A supplier to machine builders needs a seven-axis collaborative robot arm. Builders bolt it to the bed of their own test, assembly and polishing machines, where it works beside people without a fence. It must feel a touch anywhere along its length, and swing its elbow out of the way while the tool stays still. Operators teach it by leading the tool end by hand and confirm points there, without walking to a screen.

Builders have no room for a cabinet. Only their 48 V power box and the enabling switch with its stop button stand outside the arm. No cable may hang outside the links. A failed joint must be replaceable in the builder's own workshop with hand tools. After a power cut the arm must hold its load, and a trapped person must be freed without full power.

This is an upper-middle-priced product. Accuracy and feel come before the lowest cost, but tooling has to pay at this volume.

| Target | Value |
|---|---|
| Yearly volume | 200 |
| Payload, its centre up to 80 mm off the flange | 3 kg |
| Reach, shoulder to tool flange | 1,010 mm |
| Mass | 25 kg at most |
| Footprint, without plugs | 300 x 230 mm at most |
| Speed of every joint | 120°/s at least |
| Travel: swivels, folds, tool | ±150°, ±105°, ±300° at least |
| Repeatability | ±0.05 mm |
| Force to lead it by hand | 50 N at most |
| Supply | 48 V DC, 500 W |
| Plugs to accept | power M20, 3 pins; switch M12, 8 pins; serial M8, 4 pins; two RJ45 |
| Tool mount | ISO 9409-1-40-4-M6 |
| Supply to the tool | 24 V, 0.5 A |
| Sealing | IP54 |
| Safety | ISO 10218-1 |
| Mounting | upright, on a flat bed drilled to our drawing |

The designer's answer:

## Three kilograms at a metre

The load sizes the joints. I place its centre 100 mm off the flange, a little beyond the 80 mm asked. At full stretch it gives 3 x 9.81 x 1.11 = 33 N m at the shoulder, 3 x 9.81 x 0.716 = 21 N m at the elbow and 3 x 9.81 x 0.35 = 10 N m at the wrist. The arm's own weight adds an estimated 49, 19 and 3 N m. That makes about 82, 40 and 13.5 N m. When the elbow or wrist is bent, the swivel just ahead of it can carry the same moment. Axis 1 stands upright, so it only accelerates.

## Seven axes that meet

Swivels and folds alternate: four swivels, three folds. The links measure 394, 366 and 250 mm, which add up to 1,010 mm.

Placing the links side by side would be simple, but arms of about 80 mm diameter would then sit at least 80 mm apart. Even with the arm straight and level, the payload alone could load a swivel with 3 x 9.81 x 0.08 = 2.4 N m, a sixth of what a wrist joint can give. A fork at each fold keeps the axes crossing, but it needs a second bearing in line with the first. The gear's crossed roller bearing already carries tilt, so the fork adds nothing I need.

I therefore make one-sided folds. The link's barrel holds the motor on one side of the middle plane, a neck takes the gear's output on the other, and both curve back to the common axis.

## One joint layout in three sizes

Each joint has a frameless motor on a hollow shaft, a strain wave gear, a spring-applied brake, an encoder on the motor and one on the output.

| Axes | Needed | Continuous | Gear's peak | Brake, through the gear |
|---|---|---|---|---|
| 1, 2 | 82 N m | 105 | 204 | 150 |
| 3, 4 | 40 N m | 51 | 70 | 60 |
| 5 to 7 | 13.5 N m | 14 | 36 | 30 |

The large joint is limited by its motor: 1.4 x 100 x 0.75 = 105 N m. The other two are limited by their gears. Each brake holds its load and, gear friction aside, slips before the gear's peak.

Axes 5 and 6 have little to spare. The medium drive there would add 226 g in gear and motor at each of three joints, and its 76.4 mm pocket would leave 1.8 mm of wall in the 80 mm wrist. I keep the small one.

At 120°/s the motors turn at 20 x 101 = 2,020 rpm, or 20 x 121 = 2,420 rpm on the medium drives. Lifting at full stretch with all three folds moving takes (82 + 40 + 13.5) x 2.09 / 0.75 = 378 W before copper losses.

## Feeling a touch behind a gear

Motor current is the cheap way to sense contact. At 75% efficiency, though, 82 N m at the shoulder hides up to 82 / 0.75 - 82 = 27 N m of friction, which is 27 N at full reach. That is over half the permitted leading force. So every joint gets a torque sensor after its gear.

It is a spoked steel disc. Eight upright blades carry tilt, and four thin flat webs, sheared by torque, carry the gauges. It is 42CrMo4 at 35 HRC, which yields at 900 MPa. The disc is also the structural coupling to the next link.

At a fold, axial screws hold its rim. At a swivel, radial countersunk screws close the sleeve of the neck or tool head onto the rim, and friction carries the torque.

The output encoder has 19 bits: 2π x 1,010 / 2^19 = 0.012 mm at the flange.

## Shells for 200 arms a year

Milling the upper arm from solid starts with a block of 120 x 139 x 306 mm, nearly 14 kg, and a cutter cannot reach round its bend. A die-casting tool does not pay at 200. Base, links and necks are therefore cored sand castings in A356, machined only at seats and ends. The upper arm's waist is stiffer than a 72 mm tube with a 4 mm wall, whose section modulus is 13,800 mm³. The gear's 204 N m gives under 15 MPa there, so the 4 mm wall suits the casting rather than the stress.

Housings, flanges and cable tubes are turned aluminium. Covers, handle and connector panel are printed in PA12, which needs no tool. The base shell is moulded ABS.

## Electronics in the base, wires on the axes

All seven motor drives could sit in the base. Six motors' phases and brakes would then need 18 + 12 wires through axis 1, before any encoder. I put a round drive board behind each motor instead, and 12 wires pass axis 1: supply rails, brake line and a CAN pair. From axis 3 on there are eight or fewer.

They run loose through the hollow shafts, in bores of 14 and 10 mm, and take the twist between ties on two boards. On axis 7 that is 360° over 97 mm, or 3,710° a metre, so only four thin wires cross it.

The controller, power board and two-channel safety board lie on the base's bottom plate. A 40 x 60 mm gap pad takes the controller's heat into that plate.

## Stopping and letting go

An open stop contact gives the drives 0.25 s to ramp down. Two relays in series then cut motors and brakes by separate contacts, so a falling arm cannot feed its own brakes open. Braking energy goes into a 4.7 ohm resistor: 53.5² / 4.7 = 609 W. Its body is rated for 50 W, so it has its own fuse, and both safety channels trip after 0.4 s. After a stop, the enabling switch and a key on the handle release one brake at a time, in short pulses.

## Closing seven moving gaps

A rubber band grips one side of each joint and touches the other with a greased lip, pressed back by 0.8 mm. It also hides the swivels' screws. Covers have O-rings, and the base has foam gaskets. The lip's friction bypasses the torque sensor, so I keep its force to about 10 N.

## Building and mending it

Each joint is built, wired, run and calibrated on the bench. It is plugged in while held outside its link, slid in and screwed to a ledge. The links are joined from the base outward, and the tool head comes as a finished unit.

Notches in the sensor's rim let the mounting screws in, and a key reaches them past the rim at any joint angle. A dead drive comes out by parting its own joint alone, wherever its brake holds it. The small drives need a ball-end key.

## Check against the brief

- **Payload:** met on continuous torque, by estimate, on axes 2 to 4: 82 of 105 and 40 of 51 N m. Not shown on axes 5 and 6. Only 4% is left there at 100 mm, so the finished wrist must be weighed, and lightened if its own weight takes more than 14 - 3 x 9.81 x 0.33 = 4.3 N m. Fast moves there use the gear's peak range.
- **Reach:** met, 1,010 mm.
- **Mass:** met, 22 kg by estimate.
- **Footprint:** met, 271 x 208 mm.
- **Speed:** limits are set at 150 to 225°/s; speed under load is to be tested.
- **Travel:** met, ±170°, ±120° and ±360°. The controller sets these limits; there are no hard stops.
- **Repeatability, leading force, sense of touch:** to be tested.
- **Supply:** not shown yet. The controller's limit is 48 x 10.4 = 499 W, and the error of its current reading must still come off that. The two motor rails are held to 10 A each in a short stroke, which alone would still allow 960 W, so the controller also holds the whole draw to 10.4 A. Brakes, logic and tool take up to 1.5 A of that. The motors keep 48 x 8.9 = 427 W, 49 W more than the lift at full stretch takes before copper losses. Keeping to the limit, and the speed it leaves under load, are to be tested.
- **Plugs:** met, M20 with 3 pins, M12 with 8, M8 with 4 and two RJ45.
- **Tool mount and supply:** met, with four M6 on a 40 mm circle, a 25 mm recess, and 0.6 A at 24 V.
- **IP54:** missed at the plain RJ45 sockets, which are not sealed. Sealed ones must replace them, and may need a larger window in the base. The rest is to be tested.
- **ISO 10218-1:** to be assessed. Without hard stops the travel limits must be safety-rated, and how the safety board does that has to be worked out.
- **Mounting:** met, with four M8 bolts and two 6 mm dowels.
- **Joint exchange, no outside cables, hold without power:** met by layout. Each drive comes out with hexagon keys and a screwdriver to prise off the covers, the wires run inside, and the brakes hold 150, 60 and 30 N m against 82, 40 and 13.5.
- **Elbow swing, points confirmed at the tool, no cabinet:** met. Seven joints leave one to spare beyond the tool's six freedoms, the handle has five keys, and the controller sits in the base.
- **Freeing a trapped person:** missed. After a stop, with the motors off, a brake can be opened, but at the shoulder up to 82 N m would then drop the arm on the person. So the drive opens it only in short pulses, their length to be tested, while a helper lifts the arm: at full stretch that takes 82 / 1.01 = 81 N at the flange, plus the gear's friction. The brakes need 48 V to open, so with the supply dead nobody is freed: a battery in the base must feed logic and brakes alone, and its size and room have to be worked out.
- **Cost:** not costed, including whether the moulds for shell, bands and keypad and the casting patterns pay at 200 a year. Both must be worked out before release.

Three more weak spots need tests:

- The axis 3 sleeve must grip 70 / 0.033 = 2.1 kN. Eight M3 screws at an estimated 2.1 kN each and 0.15 friction hold 2.5 kN, less the pull spent on closing the sleeve, which is still to be calculated.
- The shoulder sensor's blades may reach an estimated 580 MPa at the gear's peak. That is below the 900 MPa yield, but their fatigue under repeated starts and stops needs a calculation too.
- The axis 7 wires run at 94% of the twist they bear (3,950° a metre).

The model below still lacks two things, and no arm may be released without them:

- battery for the brakes
- sealed RJ45 sockets

design.py (build123d, millimetres) builds the pieces and their assembly, and ends with product, the parts list, where each made piece names the folder of its shop programs. Its other words: bodies: what moves as one, the first standing still; joins: how the copies of a body hold; joints: a tree, each at 0 in the pose drawn; couples: gears, screws, belts and cables; order: each copy with the way it comes from, and how far; show: about six seconds of the product at work; stands: false if it is held, hung or bolted down; mounted: what a wall, door or bench holds; yearly: how many are made in a year; spec: the ratings, loads, sizes and flows of such a product; drives: what moves each axis; tools: tool points with their payload; unit: two parts of one bought reducer or screw; harnesses: wires and cables with their ends, holds and runs, cut to length; tolerances: datums, sizes and fits that matter, by piece. Part 1 of 4:

FILE: design.py
"""Seven-axis torque-sensing collaborative arm: 3 kg payload, 1010 mm reach, controller in the base."""
import math
from bisect import bisect
from collections import defaultdict
from functools import cache
from itertools import accumulate
from typing import NamedTuple

from build123d import *


# ---------------------------------------------------------------- axes
SHOULDER_H, UPPER_ARM_L, FOREARM_L, WRIST_L = 368, 394, 366, 250
POSE = {1: 0, 2: 85, 3: 0, 4: 114, 5: 0, 6: 113, 7: 2}
TRAVEL = {1: 170, 2: 120, 3: 170, 4: 120, 5: 170, 6: 120, 7: 360}  # each way
SPEED = {1: 180, 2: 150, 3: 180, 4: 180, 5: 225, 6: 225, 7: 225}

# ---------------------------------------------------------------- fits and fasteners
LEAD_IN = 0.4  # chamfer on bores, spigots and shaft ends
SLIP, BOND, PRESS, JOURNAL = 0.03, 0.05, 0.03, 0.01  # on the diameter: spigot, adhesive gap, hub's interference, k5 under a bearing
PRINT_PLAY = 0.25  # a side, where a printed piece is glued in
LINK_GAP, ROLL_GAP = 0.5, 2.4  # between a link's end and the next link, under the band of a pitch joint and of a roll joint
CLEAR = {2: 2.4, 2.5: 2.9, 3: 3.4, 4: 4.5, 5: 5.5, 6: 6.6, 8: 9}
PITCH = {2: 0.4, 2.5: 0.45, 3: 0.5, 4: 0.7, 5: 0.8, 6: 1, 10: 0.75}  # M10 is the tool sockets' fine thread
CAP_HEAD = {2: (3.8, 1.5), 2.5: (4.5, 2), 3: (5.5, 2.5), 4: (7, 3), 5: (8.5, 4), 6: (10, 5)}  # ISO 4762: head, key
SUNK_HEAD = {3: (6.72, 2), 5: (11.2, 3)}  # ISO 10642: head, key
PIN_D, PIN_L, PIN_SEAT = 3, 8, 2.98  # ISO 2338 pins that fix each joint's zero, and the reamer for their tight end
BOARD_T = 1.6

# ---------------------------------------------------------------- bands
BAND_W, BAND_T, RED_W = 10.5, 1.5, 6
BASE_BAND_Z, BASE_BAND_W, BASE_BAND_T = 178.5, 26, 3
ARM_BAND_Z, FOREARM_BAND_Z = 245.5, 187.5
TOOL_BAND_Z, TOOL_BAND_W = 178, 18.5
TOOL_RED_T = 2
# A band's edge is folded into a greased V-ring lip. Rubber (0.2) and joint (0.3) stray by 0.5 together, so the next link presses it back by 0.3 to 1.3, with about 10 N.
BAND_LIP, LIP_ROOM = 0.8, 1.6  # that squeeze as drawn, and the room that the lip folds into
LIP_T, LIP_TIP, LIP_HEEL, LIP_ROOT = 1, 1.3, 3.7, 1.25  # its thickness, how far tip and heel lie under the band's outside, and the root's height
BAND_END_PLAY = 0.3  # a wide band is located at its lip, by its heel on the neck's end, and stays so far short of its seat's shoulder
BAND_STRETCH = 0.01  # a band is moulded so much smaller than its seat


# ---------------------------------------------------------------- links and necks
class Limb(NamedTuple):
    """A barrel round the pitch axis (Y, on its minus side) that flows into an arm along the roll axis (Z)."""
    ring: float  # barrel's radius at the band
    head: float  # and under its dome
    dome: float  # the dome's radius of curvature
    edge: float  # width of the round between dome and barrel
    fillet: float  # width of the blend between barrel and arm
    fade: float  # where the dome's face has run out on the arm
    rows: tuple  # (z, half width, front, back): the arm reaches from y = -front to y = back


WALL = 4
UPPER_ARM = Limb(60, 60, 130, 16, 16, 200, (
    (0, 40, 98, -14), (60, 40, 84, -14), (90, 38, 71, 5), (130, 36, 56, 30), (175, 38, 45, 39), (208, 40.5, 41, 40.5), (230, 40.5, 40.5, 40.5), (ARM_BAND_Z, 40.5, 40.5, 40.5)))
FOREARM = Limb(47, 48, 120, 12, 16, 135, (
    (0, 27, 82, -13), (48, 26, 72, -13), (65, 30, 64, 2), (90, 37, 52, 30), (125, 40, 43, 39.5), (165, 39.5, 39.5, 39.5), (FOREARM_BAND_Z, 39.5, 39.5, 39.5)))
WRIST_BODY = Limb(40.5, 41, 140, 10, 16, 130, (
    (0, 29, 67, -12), (42, 28, 61, -12), (62, 30, 55, 2), (90, 37, 47, 32), (120, 40, 41, 40), (145, 40, 40, 40), (TOOL_BAND_Z, 40, 40, 40)))
# the necks' far sides
SHOULDER_NECK = Limb(60, 60, 170, 20, 14, 140, (
    (0, 42, 80, -14), (60, 42, 70, -14), (76, 40, 66, -9), (90, 41, 64, 21), (110, 52, 62, 48), (135, 60, 62, 60), (156, 62, 62, 62), (SHOULDER_H - BASE_BAND_Z, 62, 62, 62)))
ELBOW_NECK = Limb(47, 47, 140, 18, 12, 110, (
    (0, 30, 72, -12), (48, 30, 64, -12), (66, 28, 56, -8), (78, 27, 50, 12), (95, 36, 44, 34), (115, 40.5, 41, 40.5), (130, 40.5, 40.5, 40.5), (UPPER_ARM_L - ARM_BAND_Z, 40.5, 40.5, 40.5)))
WRIST_NECK = Limb(40.5, 40.5, 120, 12, 12, 110, (
    (0, 30, 74, -12), (42, 30, 66, -12), (60, 30, 58, -6), (78, 31, 49, 19), (100, 38, 42, 36), (125, 39, 39.5, 39), (155, 39.5, 39.5, 39.5), (FOREARM_L - FOREARM_BAND_Z, 39.5, 39.5, 39.5)))
SECTIONS, SECTION_STEPS = 54, 20
OVERRUN = 3  # the lofts run past both end faces by this


# ---------------------------------------------------------------- drives
# A drive's Z runs toward its output, from the face that its gear is screwed to.
class Frame(NamedTuple):
    """What drives with one motor diameter share."""
    name: str
    stator_d: float
    stator_bore: float
    winding_h: float
    rotor_bore: float
    housing_d: float
    front_wall: float
    bearing: str
    shaft_d: float
    bearing_d: float
    bearing_w: float
    waves: int  # of the wave spring
    seal_d: float
    seal_w: float
    nose_d: float  # the motor shaft's end, and the seal round it in the output flange
    nose_seal_d: float
    tube_d: float
    brake_d: float
    brake_l: float
    post_r: float
    board_d: float
    plate_t: float  # of the output flange
    sensor_d: float
    sensor_t: float
    sensor_hub_t: float
    sensor_dish_d: float
    window_w: float
    window_r: float
    rim_pcd: float
    rim_screw: tuple
    radial_screw: tuple
    radial_thread_l: float
    amplifier_d: float
    amplifier_post_r: float
    web_t: float  # of the neck that is screwed to the sensor


LARGE_FRAME = Frame("Large", stator_d=85, stator_bore=63, winding_h=5.5, rotor_bore=51, housing_d=94, front_wall=4,
                    bearing="6805", shaft_d=25, bearing_d=37, bearing_w=7, waves=6, seal_d=33, seal_w=4, nose_d=22, nose_seal_d=28, tube_d=16,
                    brake_d=60, brake_l=16, post_r=36, board_d=84, plate_t=4, sensor_d=98, sensor_t=11, sensor_hub_t=7.5, sensor_dish_d=76, window_w=8, window_r=2.2,
                    rim_pcd=88, rim_screw=(5, 16), radial_screw=(5, 16), radial_thread_l=7.3, amplifier_d=72, amplifier_post_r=23, web_t=7)
SLIM_FRAME = Frame("Slim", stator_d=50, stator_bore=35, winding_h=4, rotor_bore=26, housing_d=58, front_wall=3,
                   bearing="6803", shaft_d=17, bearing_d=26, bearing_w=5, waves=4, seal_d=23, seal_w=3, nose_d=15, nose_seal_d=21, tube_d=12,
                   brake_d=38, brake_l=14, post_r=22.5, board_d=57, plate_t=3, sensor_d=66, sensor_t=8, sensor_hub_t=6, sensor_dish_d=50, window_w=6, window_r=1.6,
                   rim_pcd=58, rim_screw=(3, 10), radial_screw=(3, 10), radial_thread_l=5.7, amplifier_d=48, amplifier_post_r=14, web_t=5)
GEAR_EFFICIENCY = 0.75
SPRING_ROOM, SPRING_H, SPRING_T = 0.8, 1.2, 0.25  # the wave spring that preloads the motor's bearings
AIR_GAP, MAGNET_OVERHANG, STATOR_RIM, SLOTS, POLES = 0.6, 2, 1.8, 18, 20
REAR_FLANGE_T, REAR_SPIGOT_L, REAR_LIP, REAR_SCREW = 5, 2, 1.5, (2, 8)
BRIM_T, CUP_WALL, ROLLER = 3, 0.5, 2.5
TUBE_WALL, BUSH_L, PILOT_L, PILOT_MOUTH, NOSE_L, LEAD_BUSH_D = 1, 6, 5, 3, 2.8, 9
TUBE_PLAY, TUBE_COLLAR_L, OUTPUT_RING_T = 0.08, 1, 2  # the play leaves room for the hard coat and the compound
SHIM_T, SHIM_W = 0.5, 3  # DIN 988; it is picked from 0.1 to 1 by a depth gauge on the board's posts, and sets the output ring's read gap within 0.1
POST_L, POST_SCREW, AMPLIFIER_POST_L, AMPLIFIER_SCREW = 22, (2.5, 6), 10, (2, 5)
READER_W, READER_L, READER_T, READ_GAP, TRACK_W = 5, 6, 3, 0.5, 5  # the rings run 3.5 from the board, and 1.4 from its longest pins
GAUGE_DEPTH = 2.8  # the gauged webs lie so far under the hub's face, near the plane that tilt does not strain
# angles round a drive
TIE_ANGLES, MOUNT_ANGLES, MOUNT_PIN_ANGLE = (0, 180), (30, 60, 120, 150, 210, 240, 300, 330), 90
POST_ANGLES, REAR_ANGLES, LEAD_ANGLE, BRAKE_LEAD_ANGLE, READER_ANGLE = (90, 210, 330), (45, 135, 225, 315), 183, 262, 90
RADIAL_ANGLES = tuple(range(0, 360, 45))
RIM_ANGLES, RIM_PIN_ANGLE = tuple(a + b for a in RADIAL_ANGLES[::2] for b in (18, 72)), 279
HUB_ANGLES, HUB_PIN_ANGLE, AMPLIFIER_ANGLES, GAUGE_ANGLES = tuple(range(0, 360, 60)), 150, (90, 270), RADIAL_ANGLES[1::2]
BEAM_ANGLES = tuple(range(15, 360, 30))  # every third is a gauged web, the others are blades


class Drive(NamedTuple):
    """A hat-type strain wave gear unit of the high-torque series, with the motor and the sensor hub that go with it."""
    name: str
    frame: Frame
    size: int
    ratio: int
    average: float  # the gear's limits, N m: without end, and in starting and stopping
    peak: float
    gear_d: float
    gear_pcd: float
    gear_l: float
    ring_h: float
    cup_d: float
    spline_d: float
    spline_w: float
    spline_pcd: float
    gear_screw: float
    tie_l: float
    mount_l: float
    spline_screw_l: float
    flange_t: float
    stack: float
    motor_torque: float
    brake_torque: float
    hub_d: float
    hub_pcd: float
    hub_screw: tuple
    blade_t: float  # the sensor's eight upright blades carry the tilt, and give way to torque
    gauge_web: tuple  # width and thickness of its four flat webs, which torque shears

    @property
    def rated(self):
        return min(self.average, int(self.motor_torque * self.ratio * GEAR_EFFICIENCY))

    @property
    def stack_top(self):
        return -(self.frame.front_wall + 1 + self.frame.winding_h)

    @property
    def winding_end(self):
        return self.stack_top - self.stack - self.frame.winding_h

    @property
    def rear_face(self):
        return self.winding_end - 1.5 - REAR_FLANGE_T

    @property
    def housing_end(self):
        return self.rear_face + REAR_FLANGE_T - REAR_SPIGOT_L

    @property
    def board_z(self):
        return self.rear_face - brake_lug_t(self.frame) - POST_L

    @property
    def track_z(self):
        return self.board_z + READER_T + READ_GAP

    @property
    def shaft_end(self):
        return self.track_z + OUTPUT_RING_T + SHIM_T + TUBE_COLLAR_L + 0.5

    @property
    def sensor_z(self):
        return self.gear_l + self.frame.plate_t + self.gear_screw + 0.5

    @property
    def sensor_face(self):
        return self.sensor_z + self.frame.sensor_t


def brake_lug_t(frame):
    return frame.brake_l + 7 + READ_GAP + READER_T - POST_L


LARGE = Drive("Large", LARGE_FRAME, size=25, ratio=100, average=140, peak=204, gear_d=110, gear_pcd=102, gear_l=34, ring_h=24.5, cup_d=63, spline_d=85, spline_w=9, spline_pcd=77,
              gear_screw=4, tie_l=30, mount_l=40, spline_screw_l=12, flange_t=6.5, stack=13, motor_torque=1.4, brake_torque=1.5, hub_d=57, hub_pcd=46, hub_screw=(6, 16),
              blade_t=1.5, gauge_web=(6, 0.9))
MEDIUM = Drive("Medium", SLIM_FRAME, size=17, ratio=120, average=51, peak=70, gear_d=76, gear_pcd=70, gear_l=26.5, ring_h=19, cup_d=43, spline_d=60, spline_w=7, spline_pcd=54,
               gear_screw=3, tie_l=22, mount_l=30, spline_screw_l=8, flange_t=4.5, stack=20, motor_torque=0.6, brake_torque=0.5, hub_d=36, hub_pcd=28, hub_screw=(5, 12),
               blade_t=2.2, gauge_web=(5, 0.6))
SMALL = Drive("Small", SLIM_FRAME, size=14, ratio=100, average=14, peak=36, gear_d=70, gear_pcd=64, gear_l=23.5, ring_h=16, cup_d=36, spline_d=50, spline_w=6.5, spline_pcd=44,
              gear_screw=3, tie_l=20, mount_l=25, spline_screw_l=8, flange_t=4.5, stack=8, motor_torque=0.25, brake_torque=0.3, hub_d=36, hub_pcd=28, hub_screw=(4, 12),
              blade_t=0.8, gauge_web=(4, 0.4))
DRIVES = {1: LARGE, 2: LARGE, 3: MEDIUM, 4: MEDIUM, 5: SMALL, 6: SMALL, 7: SMALL}


# ---------------------------------------------------------------- seats in links and necks
class Link(NamedTuple):
    """Carries a pitch drive in its barrel and a roll drive in its arm."""
    limb: Limb
    axis: int  # of the pitch drive
    pitch: Drive
    sunk: float  # the pitch drive's origin behind the middle plane
    roll: Drive
    band_w: float
    step: float  # how far the barrel is turned down under the pitch joint's band, clear of its heel


class Neck(NamedTuple):
    """Joins the output of a roll drive to the output of the next link's pitch drive."""
    limb: Limb
    link: Link
    roll: Drive
    band_w: float
    band_t: float
    cover_d: float


UPPER_LINK, FORE_LINK, WRIST_LINK = Link(UPPER_ARM, 2, LARGE, 12, MEDIUM, BAND_W, 5), Link(FOREARM, 4, MEDIUM, 0, SMALL, BAND_W, 4), Link(WRIST_BODY, 6, SMALL, -3, SMALL, TOOL_BAND_W, 4)
SHOULDER = Neck(SHOULDER_NECK, UPPER_LINK, LARGE, BASE_BAND_W, BASE_BAND_T, 108)
ELBOW = Neck(ELBOW_NECK, FORE_LINK, MEDIUM, BAND_W, BAND_T, 72)
WRIST = Neck(WRIST_NECK, WRIST_LINK, SMALL, BAND_W, BAND_T, 72)
LEDGE_L, POCKET_PLAY, SENSOR_SEAT_L, SENSOR_SHOULDER = 14, 0.4, 4, 6
SENSOR_PLAY = 0.01  # H7/h6, the rim drawn in the middle of its band: a roll joint's screws close the sleeve onto it, and friction carries the torque
KEY_ROOM = 3  # between a sensor's rim and the arm round it, for the key of the drive's mounting screws
SINK_ROOM = 0.7  # keeps the countersink off the shoulder of a band's seat
CORE_SHIFT = 1.5  # the wall under a band's seat is cast so much thicker than WALL
DRAW = 0.1  # a roll joint's countersinks lie so much nearer its shoulder than the threads, so that the cones draw the sensor's rim onto it
COVER_T, COVER_SKIRT_T, COVER_PLAY, COVER_POST_D, COVER_ANGLES, COVER_SCREW, COVER_GRIP = 2.5, 3.5, 0.5, 9.6, (45, 135, 270), (3, 20), 15
PRY_ANGLES, PRY_W, PRY_H, PRY_MOUTH, PRY_DEPTH = (0, 180), 8, 1.5, 3.5, 6  # undercut notches in a cover's edge, for a screwdriver
WASHER_D, WASHER_T = 7, 0.5  # nylon; it seals a cover's screw
CABLE_GAP, CORD, CORD_GROOVE = 12, 1.5, (1.2, 2.1)  # between web and cover, where a plug passes; the cover's greased O-ring, its groove's depth and width
CORD_LEAD = (0.4, 1.5)  # the O-ring's 15 degree lead-in to ISO 3601-2: a side, and its length

# ---------------------------------------------------------------- base
FLARE = ((100, 0), (95.5, 30), (88.5, 51), (80, 73), (73, 94), (67.5, 115), (64, 137), (62.5, 156), (62, BASE_BAND_Z - RED_W))  # radius, height
SEAM = ((-110, 49), (0, 62), (110, 131))  # x, z: the arc between base and shell
SEAM_GAP = 0.8  # takes up the casting's scatter
BASE_WALL, SHELL_T, BASE_DRAFT = 5, 2.65, 1.5
GATE_POCKET_L, GATE_POCKET_H, GATE_LIP = 10, 1, 0.9  # sunk in the shell's top for the gate's stub, clear of the red ring, and the wall left outside it
FOOT_T, FOOT_CORNER, FOOT_BULGE, FOOT_R, FOOT_EDGE_R = 9, (82, 95), 104, 12, 2
BOLT_AT, BOLT_FACE_D, FOOT_PIN_AT, FOOT_PIN_D = (71, 85), 17, (57, 90), 6  # the spot faces take ISO 7089 washers
COLUMN_D, COLUMN_TURNED_Z = 118, 124
BOX_W, BOX_H, BOX_END, BOX_R, BOX_BLEND = 120, 66, 127, 8, 14
RIM_W, RIM_H, PLATE_T, PLATE_RECESS, LINTEL = 19, 12, 2, 2.3, (10, 53)
PLATE_INSET, GASKET_INSET = 4, 14  # from the wall's outside; the plate is screwed to the land between them
GASKET_T, GASKET_ROOM, GASKET_PLAY = 3, 2, 0.2  # closed-cell foam, squeezed by a third
PLATE_SCREWS = ((-79, 45), (-79, -45), (20, 89), (20, -89), (108, 51), (108, -51))
EARTH_AT, EARTH_BOSS_D, EARTH_SCREW, LUG_T = (96, -34, 53), 11, (4, 6), 0.8
PANEL_TIP, PANEL_LIP_H, PANEL_TOP, PANEL_R, PANEL_T = 161, 7, 135, 4, 3
RECESS_X, RECESS_W, RECESS_Z = 143, 86, (8, 48)
PANEL_SCREWS = ((53, 6), (-53, 6), (36, 60), (-36, 60))  # y, z
PANEL_RIM, PANEL_LAND_D, PANEL_POCKET_Z = 1.2, 6.4, 6.5  # round its gasket, round its screws, and where the room for the nuts begins
WINDOW_X, WINDOW_Z, WINDOW_HOLES, WINDOW_HOLE_D = 104, (15, 50), ((102.5, 12), (102.5, 52.5), (121.5, 12), (121.5, 52.5)), 2
JACK_X, JACK_W, JACK_L, JACK_PITCH, FRAME_T = 115.3, 14.6, 26, 16.6, 8
BASE_POST_L, BASE_POST_D, BASE_HOLE_INSET = 12, 4.2, 4
BASE_BOARDS = {"Controller board": (-36, 0, 60, 88), "Safety board": (24, -41, 52, 40), "Power board": (52, 10, 104, 58)}  # x, y, length, width
RESISTOR_AT, RESISTOR_SIZE, RESISTOR_FOOT_L, RESISTOR_FOOT_T, STUD_SPAN, STUD_L = (0, 59), (48, 26, 10), 68, 2, 60, 8  # the braking resistor
GAP_PAD_AT, GAP_PAD_SIZE = (-43, 0), (40, 60, 11)  # under the computer module and its converter, squeezed by 1: it leads the controller's 6 W into the bottom plate


class Socket(NamedTuple):
    """A round panel socket: its nose, its hexagon, and the thread that goes through the panel."""
    nose_d: float
    nose_l: float
    flats: float
    hex_t: float
    thread: float
    thread_l: float
    pins: int


POWER_SOCKET, M12_SOCKET, M8_SOCKET = Socket(20, 20, 24, 4, 20, 10, 3), Socket(12, 8, 16, 3, 12, 9, 8), Socket(8, 8, 12, 4, 8, 8, 4)
SOCKET_PITCH, NUT_T = 1, 3
PANEL_CORD, PANEL_GROOVE = 1, (0.75, 1.35)  # the O-ring under a socket's hexagon, its groove's depth and width
NOSE_RING_BORE, NOSE_RING_Z, NOSE_COLLAR_Z, NOSE_COLLAR_D = 18, 11.5, (6.5, 9.5), 21  # the O-ring on the power socket's nose, and the silicone collar behind it
PANEL_SOCKETS = {"Power socket": (POWER_SOCKET, -22, 23), "M8 socket": (M8_SOCKET, 5, 34), "M12 socket": (M12_SOCKET, 27, 23)}  # y, z

# ---------------------------------------------------------------- tool head, along the wrist body's Z
HEAD_D, HEAD_END, HEAD_R, HEAD_FLAT, HEAD_FLAT_Z = 80, 243, 8, 33, 204.5
HEAD_BORE, HEAD_WALL, HEAD_PILOT_D, HEAD_PILOT_L = 54, 11, 30, 3
TOOL_D, TOOL_PCD, TOOL_RECESS_D, TOOL_RECESS_L, TOOL_THREAD, TOOL_PIN_D = 50, 40, 25, 6, 6, 6  # ISO 9409-1-40-4-M6
TOOL_ANGLES, TOOL_FIX_ANGLES, TOOL_FIX_PCD, TOOL_SCREW, TOOL_GRIP = (45, 135, 225, 315), (0, 90, 180), 37, (4, 8), 2.6
DOWEL_D, DOWEL_L, DOWEL_SEAT, DOWEL_ANGLE = 4, 10, 3.98, 247.5  # ISO 2338; it clocks the flange on the head and carries its torque
TOOL_BOARD_D, TOOL_POST_R, TOOL_POST_L, TOOL_POST_ANGLES = 40, 16, 5, (30, 210)
TOOL_SOCKET = Socket(8, 0, 12, 3, 10, 12, 4)  # M8 female, sunk in its flange
HANDLE_ANGLE = 270
HANDLE_SCREW, HANDLE_SCREW_X, HANDLE_SCREW_Z, HANDLE_CABLE_D = (4, 12), 9, 218, 8
INSERT_D, INSERT_L, HANDLE_GASKET = 5, 8, (34, 20, 3)  # the gasket's width, height and web
HEEL_W, HEEL_Z, HEEL_TOP, HEEL_R, HEEL_EDGE_R, SOLE_T = 37, (222, 238.5), 67, 10, (1.2, 2.5), 8
GRIP = ((50.5, 223, 0, 33, 30, 9), (57, 205, 10, 33, 32, 13), (64, 186, 21, 37, 37, 17.5), (72, 168, 30, 43, 43, 21), (80, 153, 37, 48, 48, 23.8))  # out, z, tilt, width, height, corner
GRIP_WALL = 3
BEZEL_D, BEZEL_L, BEZEL_BORE, BEZEL_LIP, BEZEL_SPIGOT_L = 48, 8, 45, 1.2, 2.7
KEYPAD_D, KEY_RADII, KEY_SPAN, KEY_H, MIDDLE_KEY_D, KEY_ANGLES = 43, (7, 18.5), 56, 0.8, 10, (45, 135, 225, 315)
DIMPLE_R, DIMPLE_DEPTH = 15, 0.4  # the hollow for a fingertip in each key
KEY_R, SWITCH_H, KEY_PLAY, PEG_R, PEG_D, BRIM_SQUEEZE = 13, 1.5, 0.4, 18.5, 2.2, 0.5

# ---------------------------------------------------------------- plugs, pin by pin
MOTOR_PLUG_ANGLE, BRAKE_PLUG_ANGLE = 150, 305  # round a drive
# x, y and heading on each round board: the header toward link or neck, the one toward the cable tube, and the tie that holds the tube's wires
BUS_SPOTS = {"Large drive": ((0, 26, 180), (19.5, -18.2, 60), (15.3, 8.5, 190)), "Slim drive": ((0.5, 17.5, 180), (11.2, -15.6, 60), (11, 8, 165)),
             "Large amplifier": ((22, 0, 90), (-22, 8, 270), (-4.4, -16.4, 75)), "Slim amplifier": ((15, -1, 90), (-15, 3.5, 270), (8.4, -11.2, 110))}
HEADER_PEGS, HEADER_PEG_AHEAD, HEADER_PEG_D, MOTOR_PEG_AT = {LARGE_FRAME: (-5.36, 5.36), SLIM_FRAME: (-2.36, 2.36)}, 1.73, 3, (-12.7, -15)  # Micro-Fit 3.0
TIE_HOLE_D, TIE_SPAN = 2.8, 7
BUS_PINS = {LARGE_FRAME: ("CANH", "+24V", "ARM48", "ARM48", "+48V", "+48V", "CANL", "SAFE", "GND", "GND", "GND", "GND"),
            SLIM_FRAME: ("CANH", "+24V", "ARM48", "ARM48", "CANL", "SAFE", "GND", "GND")}  # two contacts for each motor rail, and two for its return
PHASES, BRAKE_PINS, SUPPLY_PINS, SHUNT_PINS, KEYPAD_PINS = ("U", "V", "W"), ("SAFE", "BRAKE"), ("GND", "VIN"), ("SHUNT", "DUMP"), ("+3V3", "KEY", "GND")
CONTROL_PINS, SWITCH_PINS = ("+24V", "GND", "CANH", "CANL"), ("TESTA", "STOPA", "ENABLEA", "TESTB", "STOPB", "ENABLEB")
SAFETY_PINS = (*CONTROL_PINS, "STOPA", "STOPB", "RUNA", "RUNB", "OPEN", "FREE", "SAFE", "WATCH")
NETWORK_PINS, SERIAL_PINS = ("TXP", "TXN", "RXP", "RXN"), (None, "RS485A", "GND", "RS485B")  # the base's M8 socket has bare pins, and carries no supply
JACK_CONTACTS = (1, 2, 3, 6)  # where an 8P8C socket has the network's pins: 100BASE-TX, IEEE 802.3
TOOL_IO_PINS, TOOL_SERIAL_PINS = ("TOOL24", "IN", "GND", "OUT"), ("TOOL24", *SERIAL_PINS[1:])


# ================================================================ features that many pieces share
class Holes(NamedTuple):
    """Like holes, each down the -Z of its place. kind: drill, tap, ream or counterbore; mouth: a countersink's diameter."""
    places: list
    d: float
    depth: float
    kind: str = "drill"
    through: bool = True
    mouth: float = 0


STANDING = (Align.CENTER, Align.CENTER, Align.MIN)
FLIP = Rot(180, 0, 0)
BARREL = Rot(90, 0, 0)  # turns Z into a limb's barrel, and Y along its arm


def circle_of(pcd, angles, z=0, turn=Location()):
    return [Rot(0, 0, angle) * Pos(pcd / 2, 0, z) * turn for angle in angles]


def radially(d, z):
    return circle_of(d, RADIAL_ANGLES, z, Rot(0, 90, 0))


def drill(*patterns):
    for holes in patterns:
        if holes.mouth:
            with Locations(*holes.places):
                CounterSinkHole(holes.d / 2, holes.mouth / 2, holes.depth, 90)
            continue
        with Locations(*[place * Pos(0, 0, -holes.depth) for place in holes.places]):
            Cylinder(holes.d / 2, holes.depth, align=STANDING, mode=Mode.SUBTRACT)
            if holes.kind == "tap" and not holes.through:  # the drill goes deeper
                Cylinder((holes.d - PITCH[holes.d]) / 2, 3 * PITCH[holes.d], align=(Align.CENTER, Align.CENTER, Align.MAX), mode=Mode.SUBTRACT)


def outline(*corners):
    """Half the section of a round piece, as (radius, z), from corners (diameter, z) or (diameter, z, chamfer)."""
    points, result = [(c[0] / 2, c[1]) for c in corners], []
    for k, (p, corner) in enumerate(zip(points, corners)):
        for q in (points[k - 1], points[(k + 1) % len(points)]) if len(corner) > 2 else ():
            result.append(tuple(a + (b - a) * corner[2] / math.dist(p, q) for a, b in zip(p, q)))
        result += [p] * (len(corner) == 2)
    return result


def turn(profile, mode=Mode.ADD, at=Location()):
    with BuildSketch(Plane.XZ) as section:
        with BuildLine():
            Polyline(*profile, close=True)
        make_face()
    revolve(section.sketch.moved(at), Axis.Z.located(at), mode=mode)


def ring(bore, d, z0, z1, edge=None):
    return outline(*[(x, z, edge) if edge and x else (x, z) for x, z in ((bore, z0), (d, z0), (d, z1), (bore, z1))])


def stepped(z, *steps):
    """A stepped bore or shaft from z: (diameter, z where it ends), ..."""
    corners = [(0, z)]
    for d, end in steps:
        corners += [(d, corners[-1][1]), (d, end)]
    return outline(*corners, (0, corners[-1][1]))


def lead_in(d, z, way):
    """The chamfer at the mouth of a bore that goes on from z in that way."""
    return outline((0, z), (d + 2 * LEAD_IN, z), (d - 2 * LEAD_IN, z + 2 * way * LEAD_IN), (0, z + 2 * way * LEAD_IN))


def block(x0, x1, y0, y1, z0, z1, mode=Mode.ADD):
    with Locations((x0, y0, z0)):
        Box(x1 - x0, y1 - y0, z1 - z0, align=Align.MIN, mode=mode)


def hexagon(flats, z0, z1, mode=Mode.ADD):
    with BuildSketch(Plane.XY.offset(z0)) as section:
        RegularPolygon(flats / 2, 6, major_radius=False)
    extrude(section.sketch, z1 - z0, mode=mode)


# ================================================================ the limbs' skin
def ease(v, start, end):
    t = min(max((v - start) / (end - start), 0), 1)
    return t * t * (3 - 2 * t)


def blend(a, b, width):
    """The nearer of two faces, with the corner between them rounded over that width."""
    return min(a, b) - max(width - abs(a - b), 0) ** 2 / (4 * width)


@cache
def slopes(rows):
    rates = [[(v - u) / (b[0] - a[0]) for u, v in zip(a, b)] for a, b in zip(rows, rows[1:])]
    level = [0] * len(rows[0])
    return [level, *([2 * p * q / (p + q) if p * q > 0 else 0 for p, q in zip(a, b)] for a, b in zip(rates, rates[1:])), level]


def row_at(rows, z):
    """Half width, front and back at z, on curves through the rows that never overshoot them."""
    k = min(max(bisect(rows, (z,)) - 1, 0), len(rows) - 2)
    step = rows[k + 1][0] - rows[k][0]
    t = min(max((z - rows[k][0]) / step, 0), 1)
    return [a + (b - a) * ease(t, 0, 1) + step * t * (1 - t) * (p * (1 - t) - q * t) for a, b, p, q in zip(rows[k], rows[k + 1], *slopes(rows)[k:k + 2])][1:]


def outside(limb, x, y, z):
    """How far a point lies outside the limb: barrel and arm run together, and the domed face is laid over both."""
    half, front, back = row_at(limb.rows, z)
    run_out = ease(z, limb.head / 2, limb.fade)
    reach = front + 0.7 * half * (1 - run_out)
    arm = math.hypot(x, half * (2 * y + reach - back) / (reach + back), min(z - limb.head / 2, 0)) - half
    barrel = math.hypot(x, z) - limb.ring - (limb.head - limb.ring) * ease(-y, BAND_W, limb.rows[0][2])
    face = (x * x + min(z, 0) ** 2) / (2 * limb.dome) - y - front - limb.edge * run_out
    return -blend(-blend(arm, barrel, 5 + limb.fillet * ease(-y, 0, 0.6 * limb.rows[0][2])), -face, limb.edge)


def crossing(test, within, beyond):
    for _ in range(20):
        middle = (within + beyond) / 2
        within, beyond = (middle, beyond) if test(middle) < 0 else (within, middle)
    return within


def half_section(limb, pivot, tilt):
    """Points on the +X half of the outline, in a plane that swings about X from the band's plane (0) to square across the arm (90)."""
    def spot(x, s):
        return x, OVERRUN - s * math.sin(math.radians(tilt)), pivot - s * math.cos(math.radians(tilt))

    def point(turn):
        s = (near + far) / 2 + (near - far) / 2 * math.cos(turn * math.pi)
        return Vector(spot(crossing(lambda x: outside(limb, *spot(x, s)), 0, 2 * limb.head) if 0 < turn < 1 else 0, s))

    inside = [s for s in range(0 if tilt < 85 else -80, 180, 2) if outside(limb, *spot(0, s)) < 0]
    near, far = (crossing(lambda s: outside(limb, *spot(0, s)), s, s + way) for s, way in ((inside[0], -2), (inside[-1], 2)))
    fine = [point(k / 60) for k in range(61)]
    chords = [b - a for a, b in zip(fine, fine[1:])]
    bends = [a.get_angle(b) for a, b in zip([Vector(1, 0, 0), *chords], [*chords[1:], Vector(-1, 0, 0)])]
    run = [0, *accumulate(math.sqrt(c.length * (c.length + 0.3 * bend)) for c, bend in zip(chords, bends))]  # closer where it turns
    marks = [(bisect(run, s := run[-1] * k / SECTION_STEPS) - 1, s) for k in range(1, SECTION_STEPS)]
    return [fine[0], *(point((i + (s - run[i]) / (run[i + 1] - run[i])) / 60) for i, s in marks), fine[-1]]


@cache
def sections(limb):
    """They fan out round the crook between barrel and arm, and then march along the arm."""
    crook, end = limb.ring + 5, limb.rows[-1][0] + OVERRUN
    stations = [k / SECTIONS for k in range(SECTIONS + 1)]
    return [half_section(limb, crook + (end - crook) * max((t - 0.3) / 0.7, 0) ** 2.4, 90 * blend(t / 0.44, 1, 0.25)) for t in stations]


def inward(limb, p, wall):
    rise = [outside(limb, *(p + step)) - outside(limb, *(p - step)) for step in ((0.5, 0, 0), (0, 0.5, 0), (0, 0, 0.5))]
    return p - Vector(rise).normalized() * wall


@cache
def skin(limb, wall=0):
    """One loft from the pitch joint's ring to the roll joint's; with a wall, the room inside it."""
    outlines = []
    for section in sections(limb):
        points = [inward(limb, p, wall) for p in section]
        first, last = (points[1] - points[0]).length, (points[-1] - points[-2]).length
        outlines.append(Edge.make_spline(points, [(first, 0, 0), (-last, 0, 0)], parameters=list(range(len(points))), scale=False))
    side = Shell.make_loft([Wire([outline]) for outline in outlines]).face()
    ends = [Face(Wire([outline, outline.mirror(Plane.YZ)])) for outline in (outlines[0], outlines[-1])]
    return Solid(Shell([side, side.mirror(Plane.YZ), *ends]))


# ================================================================ links
def arm_end(limb):
    return limb.rows[-1][0]


def arm_d(limb):
    return 2 * limb.rows[-1][1]


def screw_ring(band_w):
    """How far the screws into a roll joint's sensor lie past the link's end: in the middle of the band's seat."""
    return (ROLL_GAP + band_w - SINK_ROOM) / 2


def roll_origin(band_z, band_w, drive):
    return band_z + screw_ring(band_w) - drive.frame.sensor_t / 2 - drive.sensor_z


def link_ledges(link):
    """The ledges that the two drives are screwed to: how deep in the barrel, and where along the arm."""
    return link.sunk + link.pitch.flange_t, roll_origin(arm_end(link.limb), link.band_w, link.roll) - link.roll.flange_t


def link_bores(link):
    """Diameter and end of the gear's pocket and the housing's bore: in the barrel, and in the arm."""
    pockets = link.pitch.gear_d + POCKET_PLAY, max(link.roll.gear_d + POCKET_PLAY, link.roll.frame.sensor_d + 2 * KEY_ROOM)
    return [((pocket, ledge), (drive.frame.housing_d, ledge + inward * (LEDGE_L + 1)))
            for drive, pocket, ledge, inward in zip((link.pitch, link.roll), pockets, link_ledges(link), (1, -1))]


def pitch_seat(link):
    """Every drive is clocked so that, in the packing pose, its sensor's notches stand over its mounting screws."""
    return Pos(0, -link.sunk, 0) * Rot(-90, 0, 0) * Rot(0, 0, 180 - POSE[link.axis])


def roll_seat(link):
    return Pos(0, 0, roll_origin(arm_end(link.limb), link.band_w, link.roll)) * Rot(0, 0, POSE[link.axis + 1])


def ledge_holes(drive, seat):
    thread = drive.mount_l - drive.ring_h - drive.flange_t + 1.5
    return [Holes([seat * p for p in circle_of(drive.gear_pcd, MOUNT_ANGLES, -drive.flange_t)], drive.gear_screw, thread, "tap", False),
            Holes([seat * p for p in circle_of(drive.gear_pcd, [MOUNT_PIN_ANGLE], -drive.flange_t)], PIN_SEAT, PIN_L - 3, "ream", False)]


def trim_ends(limb, end, step):
    """Faces both ends, and cuts the step under the pitch joint's band."""
    turn(outline((0, -10), (2 * limb.ring + 4, -10), (2 * limb.ring + 4, BAND_W / 2), (2 * (limb.ring - step), BAND_W / 2),
                 (2 * (limb.ring - step), LINK_GAP / 2), (0, LINK_GAP / 2)), Mode.SUBTRACT, BARREL)
    turn(ring(0, arm_d(limb) + 10, end, end + 10), Mode.SUBTRACT)


def link_room(link):
    barrel_ledge, arm_ledge = link_ledges(link)
    with BuildPart() as room:
        add(skin(link.limb, WALL))
        turn(ring(0, 2 * link.limb.ring - WALL, -10, barrel_ledge + LEDGE_L), Mode.SUBTRACT, BARREL)
        turn(ring(0, arm_d(link.limb) + 20, arm_ledge - LEDGE_L, arm_end(link.limb) + 10), Mode.SUBTRACT)
    return room.part


def link_casting(link):
    limb, pitch, roll = link.limb, link.pitch, link.roll
    barrel_ledge, arm_ledge = link_ledges(link)
    with BuildPart() as casting:
        add(skin(limb))
        trim_ends(limb, arm_end(limb), link.step)
        turn(stepped(0, *link_bores(link)[0]), Mode.SUBTRACT, BARREL)
        turn(stepped(arm_end(limb), *link_bores(link)[1]), Mode.SUBTRACT)
        turn(lead_in(pitch.frame.housing_d, barrel_ledge, 1), Mode.SUBTRACT, BARREL)
        turn(lead_in(roll.frame.housing_d, arm_ledge, -1), Mode.SUBTRACT)
        if link is WRIST_LINK:  # the red ring's step
            turn(ring(arm_d(limb) - 2 * TOOL_RED_T - BOND, arm_d(limb) + 4, arm_end(limb) - RED_W, arm_end(limb)), Mode.SUBTRACT)
        drill(*ledge_holes(pitch, pitch_seat(link)), *ledge_holes(roll, roll_seat(link)))
        add(link_room(link), mode=Mode.SUBTRACT)
    return casting.part


def make_upper_arm():
    return link_casting(UPPER_LINK)


def make_forearm():
    return link_casting(FORE_LINK)


def make_wrist_body():
    return link_casting(WRIST_LINK)


# ================================================================ necks and their covers
def web_faces(neck):
    """How deep in the barrel the web begins (on the torque sensor) and ends."""
    near = neck.link.pitch.sensor_face - neck.link.sunk
    return near, near + neck.link.pitch.frame.web_t


def sleeve_floor(neck):
    return arm_end(neck.limb) - screw_ring(neck.band_w) - neck.roll.frame.sensor_t / 2


def lobe_bores(neck):
    """Diameter and depth: room for the gear, the sensor's seat, the opening for the amplifier."""
    drive, (near, far) = neck.link.pitch, web_faces(neck)
    return (drive.gear_d + 2, near - SENSOR_SEAT_L), (drive.frame.sensor_d, near), (drive.frame.amplifier_d + 3, far + 1)


def sleeve_bores(neck):
    d = neck.roll.frame.sensor_d
    return (d, sleeve_floor(neck)), (d - 2 * SENSOR_SHOULDER, sleeve_floor(neck) - SENSOR_SEAT_L - 1)


def rim_pin(frame, z):
    return circle_of(frame.sensor_d - 2 * PIN_D, [RIM_PIN_ANGLE], z)[0]


def web_holes(neck):
    frame, far = neck.link.pitch.frame, web_faces(neck)[1]
    return [*(Holes([BARREL * p for p in circle_of(frame.rim_pcd, angles, far)], d, frame.web_t, kind)
              for angles, d, kind in ((RIM_ANGLES, CLEAR[frame.rim_screw[0]], "drill"), (COVER_ANGLES, COVER_SCREW[0], "tap"))),
            Holes([BARREL * rim_pin(frame, far)], PIN_D + SLIP, frame.web_t, "ream")]


def shoulder_pin_hole(neck):
    return Holes([FLIP * rim_pin(neck.roll.frame, -sleeve_floor(neck)) * FLIP], PIN_D + SLIP, SENSOR_SEAT_L + 0.5, "ream")


def sleeve_holes(frame, groove_d, z):
    screw = frame.radial_screw[0]
    return Holes(radially(groove_d, z), CLEAR[screw], (groove_d - frame.sensor_d) / 2 + 0.5, mouth=round(SUNK_HEAD[screw][0] + 2 * DRAW, 2))


def neck_sleeve_holes(neck):
    return sleeve_holes(neck.roll.frame, arm_d(neck.limb) - 2 * neck.band_t, sleeve_floor(neck) + neck.roll.frame.sensor_t / 2 - DRAW)


def cord_depth(neck):
    return web_faces(neck)[1] + CABLE_GAP + 2.5


def cord_bore(neck):
    return neck.cover_d - 2 * CORD_GROOVE[0]


def cone_depth(neck):
    """Where the O-ring's lead-in meets its bore."""
    return cord_depth(neck) + CORD_GROOVE[1] / 2


def cover_bore(neck, play=0):
    far, d, cone = web_faces(neck)[1], neck.cover_d - play, cone_depth(neck)
    return outline((0, far), (d, far), (d, cone + play), (d + 2 * CORD_LEAD[0], cone + play + CORD_LEAD[1]), (d + 2 * CORD_LEAD[0], far + 50), (0, far + 50))


def neck_room(neck):
    far, seat_end, flange = web_faces(neck)[1], arm_end(neck.limb) - neck.band_w, sleeve_floor(neck) - SENSOR_SEAT_L
    with BuildPart() as room:
        add(skin(neck.limb, WALL))
        turn(ring(0, 2 * neck.limb.ring - WALL, -10, far), Mode.SUBTRACT, BARREL)
        turn(ring(0, 2 * neck.limb.ring - WALL, far + CABLE_GAP, far + 50), Mode.SUBTRACT, BARREL)  # the collar round the cover
        turn(ring(0, arm_d(neck.limb) + 20, flange, arm_end(neck.limb) + 10), Mode.SUBTRACT)
        if seat_end < flange:  # the band's seat runs on past the flange: the wall swells inward under it, and tapers off at 1 in 4
            d, swell = arm_d(neck.limb), neck.band_t + WALL + CORE_SHIFT
            turn(outline((d - 2 * swell, flange + 1), (d - 2 * swell, seat_end - 2), (d, seat_end - 2 - 4 * swell), (d, flange + 1)), Mode.SUBTRACT)
    return room.part


def neck_casting(neck):
    limb, end, near = neck.limb, arm_end(neck.limb), web_faces(neck)[0]
    with BuildPart() as casting:
        add(skin(limb))
        trim_ends(limb, end - ROLL_GAP, BAND_T)
        turn(ring(arm_d(limb) - 2 * neck.band_t, arm_d(limb) + 4, end - neck.band_w, end), Mode.SUBTRACT)
        turn(stepped(0, *lobe_bores(neck)), Mode.SUBTRACT, BARREL)
        turn(cover_bore(neck), Mode.SUBTRACT, BARREL)
        turn(stepped(end, *sleeve_bores(neck)), Mode.SUBTRACT)
        turn(lead_in(neck.link.pitch.frame.sensor_d, near - SENSOR_SEAT_L, 1), Mode.SUBTRACT, BARREL)
        turn(lead_in(neck.roll.frame.sensor_d, end - ROLL_GAP, -1), Mode.SUBTRACT)
        drill(*web_holes(neck), neck_sleeve_holes(neck), shoulder_pin_hole(neck))
        add(neck_room(neck), mode=Mode.SUBTRACT)
    return casting.part


def make_shoulder_neck():
    return neck_casting(SHOULDER)


def make_elbow_neck():
    return neck_casting(ELBOW)


def make_wrist_neck():
    return neck_casting(WRIST)

def neck_cover(neck):
    far, d, pcd = web_faces(neck)[1], neck.cover_d - COVER_PLAY, neck.link.pitch.frame.rim_pcd
    crown, inner_r = neck.limb.rows[0][2] - COVER_T, d / 2 - COVER_SKIRT_T
    notches = circle_of(d, PRY_ANGLES, crossing(lambda depth: outside(neck.limb, d / 2, -depth, 0), far, far + 50) - PRY_H)
    with BuildPart() as hollow:
        with BuildSketch(Plane.XZ):
            with BuildLine():
                dome = RadiusArc((0, crown), (inner_r, crown - inner_r ** 2 / (2 * neck.limb.dome) - 1), neck.limb.dome * 0.85)
                Polyline(dome @ 1, (inner_r, far + CABLE_GAP), (d, far + CABLE_GAP), (d, far), (0, far), dome @ 0)
            make_face()
        revolve()
        with Locations(*circle_of(pcd, COVER_ANGLES, far)):
            Cylinder(COVER_POST_D / 2, 100, mode=Mode.SUBTRACT)
        with Locations(*circle_of(d, PRY_ANGLES, far + CABLE_GAP)):  # lugs behind the notches
            Box(2 * (PRY_DEPTH + COVER_T), PRY_W + 2 * COVER_T, 50, align=STANDING, mode=Mode.SUBTRACT)
    with BuildPart() as cover:
        add(skin(neck.limb))
        turn(cover_bore(neck, COVER_PLAY), Mode.INTERSECT, BARREL)
        add(hollow.part.moved(BARREL), mode=Mode.SUBTRACT)
        turn(ring(cord_bore(neck), d + 2, cord_depth(neck) - CORD_GROOVE[1] / 2, cord_depth(neck) + CORD_GROOVE[1] / 2), Mode.SUBTRACT, BARREL)
        with Locations(*[BARREL * p for p in circle_of(pcd, COVER_ANGLES, far + 50)]):
            CounterBoreHole(CLEAR[COVER_SCREW[0]] / 2, WASHER_D / 2 + 0.15, 50 - COVER_GRIP, 51)
        with Locations(*[BARREL * p for p in notches]):
            Box(2 * PRY_MOUTH, PRY_W, 20, align=STANDING, mode=Mode.SUBTRACT)
            Box(2 * PRY_DEPTH, PRY_W, PRY_H, align=STANDING, mode=Mode.SUBTRACT)
    return cover.part


def make_shoulder_cover():
    return neck_cover(SHOULDER)


def make_elbow_cover():
    return neck_cover(ELBOW)


def make_wrist_cover():
    return neck_cover(WRIST)


# ================================================================ bands and red rings
BANDS = {"Base band": (arm_d(SHOULDER_NECK), BASE_BAND_W, BASE_BAND_T), "Shoulder band": (2 * UPPER_ARM.ring, BAND_W, BAND_T),
         "Arm band": (arm_d(UPPER_ARM), BAND_W, BAND_T), "Elbow band": (2 * FOREARM.ring, BAND_W, BAND_T),
         "Forearm band": (arm_d(FOREARM), BAND_W, BAND_T), "Tool band": (HEAD_D, TOOL_BAND_W, BAND_T)}  # diameter, width, thickness


def band_profile(d, w, t):
    """As moulded. Stretched onto its seat, it stands about half a millimetre proud, and its lip runs just inside the next link's edge."""
    bore, heel, tip, back = round((d - 2 * t) * (1 - BAND_STRETCH), 1), d - 2 * LIP_HEEL, d - 2 * LIP_TIP, w - BAND_END_PLAY * (w > BAND_W)
    return outline((bore, ROLL_GAP), (heel, ROLL_GAP), (heel, LIP_ROOT), (tip - 2 * LIP_T, -BAND_LIP), (tip, -BAND_LIP), (heel + 2 * LIP_T, LIP_ROOT),
                   (heel + 2 * LIP_T, LIP_ROOM), (d, LIP_ROOM, 0.3), (d, back, 0.3), (bore, back))


def turned(profile, *holes):
    with BuildPart() as piece:
        turn(profile)
        drill(*holes)
    return piece.part


def make_base_band():
    return turned(band_profile(*BANDS["Base band"]))


def make_shoulder_band():
    return turned(band_profile(*BANDS["Shoulder band"]))


def make_arm_band():
    return turned(band_profile(*BANDS["Arm band"]))


def make_elbow_band():
    return turned(band_profile(*BANDS["Elbow band"]))


def make_forearm_band():
    return turned(band_profile(*BANDS["Forearm band"]))


def make_tool_band():
    return turned(band_profile(*BANDS["Tool band"]))


BASE_RING_PROFILE = ring(COLUMN_D + BOND, arm_d(SHOULDER_NECK), 0, RED_W, 0.3)
TOOL_RING_PROFILE = ring(HEAD_D - 2 * TOOL_RED_T, HEAD_D, 0, RED_W, 0.3)


def make_base_ring():
    return turned(BASE_RING_PROFILE)


def make_tool_ring():
    return turned(TOOL_RING_PROFILE)


# ================================================================ base
BASE_SEAT = Pos(0, 0, roll_origin(BASE_BAND_Z, BASE_BAND_W, LARGE))
BASE_LEDGE = BASE_SEAT.position.Z - LARGE.flange_t
LEAN = math.tan(math.radians(BASE_DRAFT))
BOLTS = [(sx * BOLT_AT[0], sy * BOLT_AT[1]) for sx in (1, -1) for sy in (1, -1)]
FOOT_PINS = [(s * FOOT_PIN_AT[0], -s * FOOT_PIN_AT[1]) for s in (1, -1)]
FOOT_HOLES = [Holes([Pos(x, y, 0) * FLIP for x, y in BOLTS], CLEAR[8], FOOT_T),
              Holes([Pos(x, y, 0) * FLIP for x, y in FOOT_PINS], FOOT_PIN_D, FOOT_T + 1, "ream"),
              Holes([Pos(x, y, PLATE_RECESS) * FLIP for x, y in PLATE_SCREWS], 3, 5, "tap", False)]
EARTH_HOLE = Holes([Pos(EARTH_AT) * FLIP], *EARTH_SCREW, "tap", False)
BOLT_FACES = Holes([Pos(x, y, FOOT_T) for x, y in BOLTS], BOLT_FACE_D, 1.6, "counterbore", False)
# a hand meets these edges, so they are chamfered
FOOT_MOUTHS = [(d, z, centre) for d, z, centres in ((BOLT_FACE_D, FOOT_T, BOLTS), (CLEAR[8], FOOT_T - BOLT_FACES.depth, BOLTS), (FOOT_PIN_D, FOOT_T, FOOT_PINS)) for centre in centres]
PANEL_HOLES = Holes([Pos(BOX_END, y, z) * Rot(0, 90, 0) for y, z in PANEL_SCREWS], 3, 7, "tap", False)
FRAME_HOLES = Holes([Pos(x, -BOX_W / 2 + z * LEAN, z) * BARREL for x, z in WINDOW_HOLES], WINDOW_HOLE_D, 3, through=False, mouth=4.4)


def flare(inset=0):
    with BuildPart() as body:
        with BuildSketch(Plane.XZ.rotated((0, 0, 180))):
            with BuildLine():
                curve = Spline(*[(r - inset, z) for r, z in FLARE])
                Polyline(curve @ 1, (0, FLARE[-1][1]), (0, 0), curve @ 0)
            make_face()
        revolve()
    return body.part


def above_seam(drop=0):
    with BuildPart() as space:
        with BuildSketch(Plane.XZ):
            with BuildLine():
                arc = ThreePointArc(*[(x, z - drop) for x, z in SEAM])
                Polyline(arc @ 1, (SEAM[2][0], SHOULDER_H), (SEAM[0][0], SHOULDER_H), arc @ 0)
            make_face()
        extrude(amount=BOX_W, both=True)
    return space.part


def box_section(x, inset=0):
    half, height = BOX_W / 2 - inset, BOX_H - inset
    with BuildSketch(Plane.YZ.offset(x)) as section:
        Polygon((-half, 0), (half, 0), (half - height * LEAN, height), (height * LEAN - half, height), align=None)
        fillet(section.vertices().group_by(Axis.Y)[-1], BOX_R - inset)
    return section.sketch


def floor_plan(inset):
    with BuildSketch() as plan:
        Circle(FLARE[0][0] - inset)
        Rectangle(BOX_END - inset, BOX_W - 2 * inset, align=(Align.MIN, Align.CENTER))
        fillet([v for v in plan.vertices() if v.X > 0 and abs(v.Y) > 1], BOX_R)
    return plan.sketch


def foot():
    x, y = FOOT_CORNER
    with BuildSketch() as plan:
        with BuildLine():
            ThreePointArc((x, y), (0, FOOT_BULGE), (-x, y))
            ThreePointArc((-x, y), (-FOOT_BULGE, 0), (-x, -y))
            ThreePointArc((-x, -y), (0, -FOOT_BULGE), (x, -y))
            Line((x, -y), (x, y))
        make_face()
        fillet(plan.vertices(), FOOT_R)
    with BuildPart() as plate:
        extrude(plan.sketch, FOOT_T, taper=2 * BASE_DRAFT)
        fillet(plate.edges().group_by(Axis.Z)[-1], FOOT_EDGE_R)
    return plate.part


def base_body(end=BOX_END, top=BASE_BAND_Z):
    """The base's outside as cast: flare, connector box, foot, and the column that carries drive 1."""
    with BuildPart() as body:
        add(flare())
        extrude(box_section(0), end)
        fillet([e for e in body.edges(Select.NEW) if e.center().Z > 1], BOX_BLEND)
        add(above_seam(), mode=Mode.SUBTRACT)
        add(foot())
        turn(outline((0, RIM_H), (COLUMN_D + 3 + 2 * LEAN * (top - RIM_H), RIM_H), (COLUMN_D + 3, top), (0, top)))
    return body.part


def base_room(end=BOX_END):
    with BuildPart() as room:
        add(flare(BASE_WALL))
        add(above_seam(BASE_WALL + 1), mode=Mode.SUBTRACT)
        extrude(box_section(0, BASE_WALL), end)
        top = BASE_LEDGE - LEDGE_L
        turn(outline((0, 0), (COLUMN_D + 2, 0), (COLUMN_D + 2 - 2 * LEAN * top, top, 2), (0, top)))
        block(BOX_END - LINTEL[0], end, -BOX_W, BOX_W, LINTEL[1], BOX_H, Mode.SUBTRACT)
        split(bisect_by=Plane.XY.offset(RIM_H))
        extrude(floor_plan(RIM_W), RIM_H)
        turn(outline((0, 0), (EARTH_BOSS_D, 0), (EARTH_BOSS_D + 2, 10), (0, 10)), Mode.SUBTRACT, Pos(EARTH_AT))
    return room.part


def make_base():
    with BuildPart() as base:
        add(base_body())
        add(base_room(), mode=Mode.SUBTRACT)
        turn(ring(COLUMN_D, COLUMN_D + 12, COLUMN_TURNED_Z, BASE_BAND_Z), Mode.SUBTRACT)
        turn(stepped(BASE_BAND_Z, (LARGE.gear_d + POCKET_PLAY, BASE_LEDGE), (LARGE_FRAME.housing_d, BASE_LEDGE - LEDGE_L - 1)), Mode.SUBTRACT)
        turn(lead_in(LARGE_FRAME.housing_d, BASE_LEDGE, -1), Mode.SUBTRACT)
        extrude(floor_plan(PLATE_INSET), PLATE_RECESS, mode=Mode.SUBTRACT)
        extrude(floor_plan(GASKET_INSET), PLATE_RECESS + GASKET_ROOM, mode=Mode.SUBTRACT)
        block(WINDOW_X, BOX_END, -BOX_W, 0, *WINDOW_Z, Mode.SUBTRACT)
        chamfer(base.edges(Select.NEW).filter_by(lambda e: WINDOW_X - 1 < e.center().X < BOX_END - 1).sort_by(Axis.Y)[:3], LEAD_IN)  # fingers meet the notch's rim
        drill(*ledge_holes(LARGE, BASE_SEAT), *FOOT_HOLES, PANEL_HOLES, FRAME_HOLES, BOLT_FACES, EARTH_HOLE)
        for d, z, centre in FOOT_MOUTHS:
            turn(lead_in(d, z, -1), Mode.SUBTRACT, Pos(centre))
    return base.part


def gate_pocket():
    radius, top = FLARE[-1]
    with BuildPart() as pocket:
        with BuildSketch(Plane.XY.offset(top)):
            Circle(radius - 0.2 - GATE_LIP)
            with Locations((radius, 0)):
                Rectangle(4 * SHELL_T, GATE_POCKET_L, mode=Mode.INTERSECT)
        extrude(amount=-GATE_POCKET_H, taper=5)
    return pocket.part


def make_base_shell():
    with BuildPart() as shell:
        add(flare(0.2))
        add(flare(0.2 + SHELL_T), mode=Mode.SUBTRACT)
        add(above_seam(-SEAM_GAP), mode=Mode.INTERSECT)
        add(gate_pocket(), mode=Mode.SUBTRACT)
    return shell.part


def board_posts(name):
    x, y, length, width = BASE_BOARDS[name]
    return [(x + sx * (length / 2 - BASE_HOLE_INSET), y + sy * (width / 2 - BASE_HOLE_INSET)) for sx in (1, -1) for sy in (1, -1)]


PLATE_HOLES = Holes([Pos(x, y, 0) * FLIP for x, y in PLATE_SCREWS], CLEAR[3], PLATE_T, mouth=SUNK_HEAD[3][0])
POST_HOLES = Holes([Pos(x, y, 0) * FLIP for name in BASE_BOARDS for x, y in board_posts(name)], BASE_POST_D, PLATE_T)
STUD_HOLES = Holes([Pos(RESISTOR_AT) * place for place in circle_of(STUD_SPAN, (0, 180), 0, FLIP)], 3, PLATE_T)


def plate_plan():
    return floor_plan(PLATE_INSET + 0.4)


def make_bottom_plate():
    with BuildPart() as plate:
        extrude(plate_plan(), PLATE_T)
        drill(PLATE_HOLES, POST_HOLES, STUD_HOLES)
    return plate.part


def make_bottom_gasket():
    with BuildPart() as gasket:
        with BuildSketch():
            add(floor_plan(GASKET_INSET + 2 * GASKET_PLAY))
            add(floor_plan(RIM_W), mode=Mode.SUBTRACT)
        extrude(amount=GASKET_T)
    return gasket.part


PANEL_BACK = Plane.YZ.offset(BOX_END).location


def panel_recess(play=0):
    """The gasket's room in the panel's back. The rim and the screws' lands seat on the base, and the screws stay outside the seal."""
    with BuildSketch() as recess:
        add(Plane.YZ.to_local_coords(box_section(0, PANEL_RIM + play)))
        Rectangle(BOX_W, 2 * (PANEL_RIM + play), mode=Mode.SUBTRACT)
        with Locations(*[(y, z + math.copysign(10, z - BOX_H / 2)) for y, z in PANEL_SCREWS]):
            SlotCenterToCenter(20, PANEL_LAND_D + 2 * play, 90, mode=Mode.SUBTRACT)
    return recess.sketch


def make_panel_gasket():
    with BuildPart() as gasket:
        with BuildSketch():
            add(panel_recess(GASKET_PLAY))
            with Locations((0, PANEL_POCKET_Z)):
                Rectangle(RECESS_W + 2 * PANEL_T, RECESS_Z[1] - PANEL_POCKET_Z, align=(Align.CENTER, Align.MIN), mode=Mode.SUBTRACT)
        extrude(amount=GASKET_T)
    return gasket.part


def panel_place(y, z):
    return Pos(RECESS_X, y, z) * Rot(0, 90, 0)
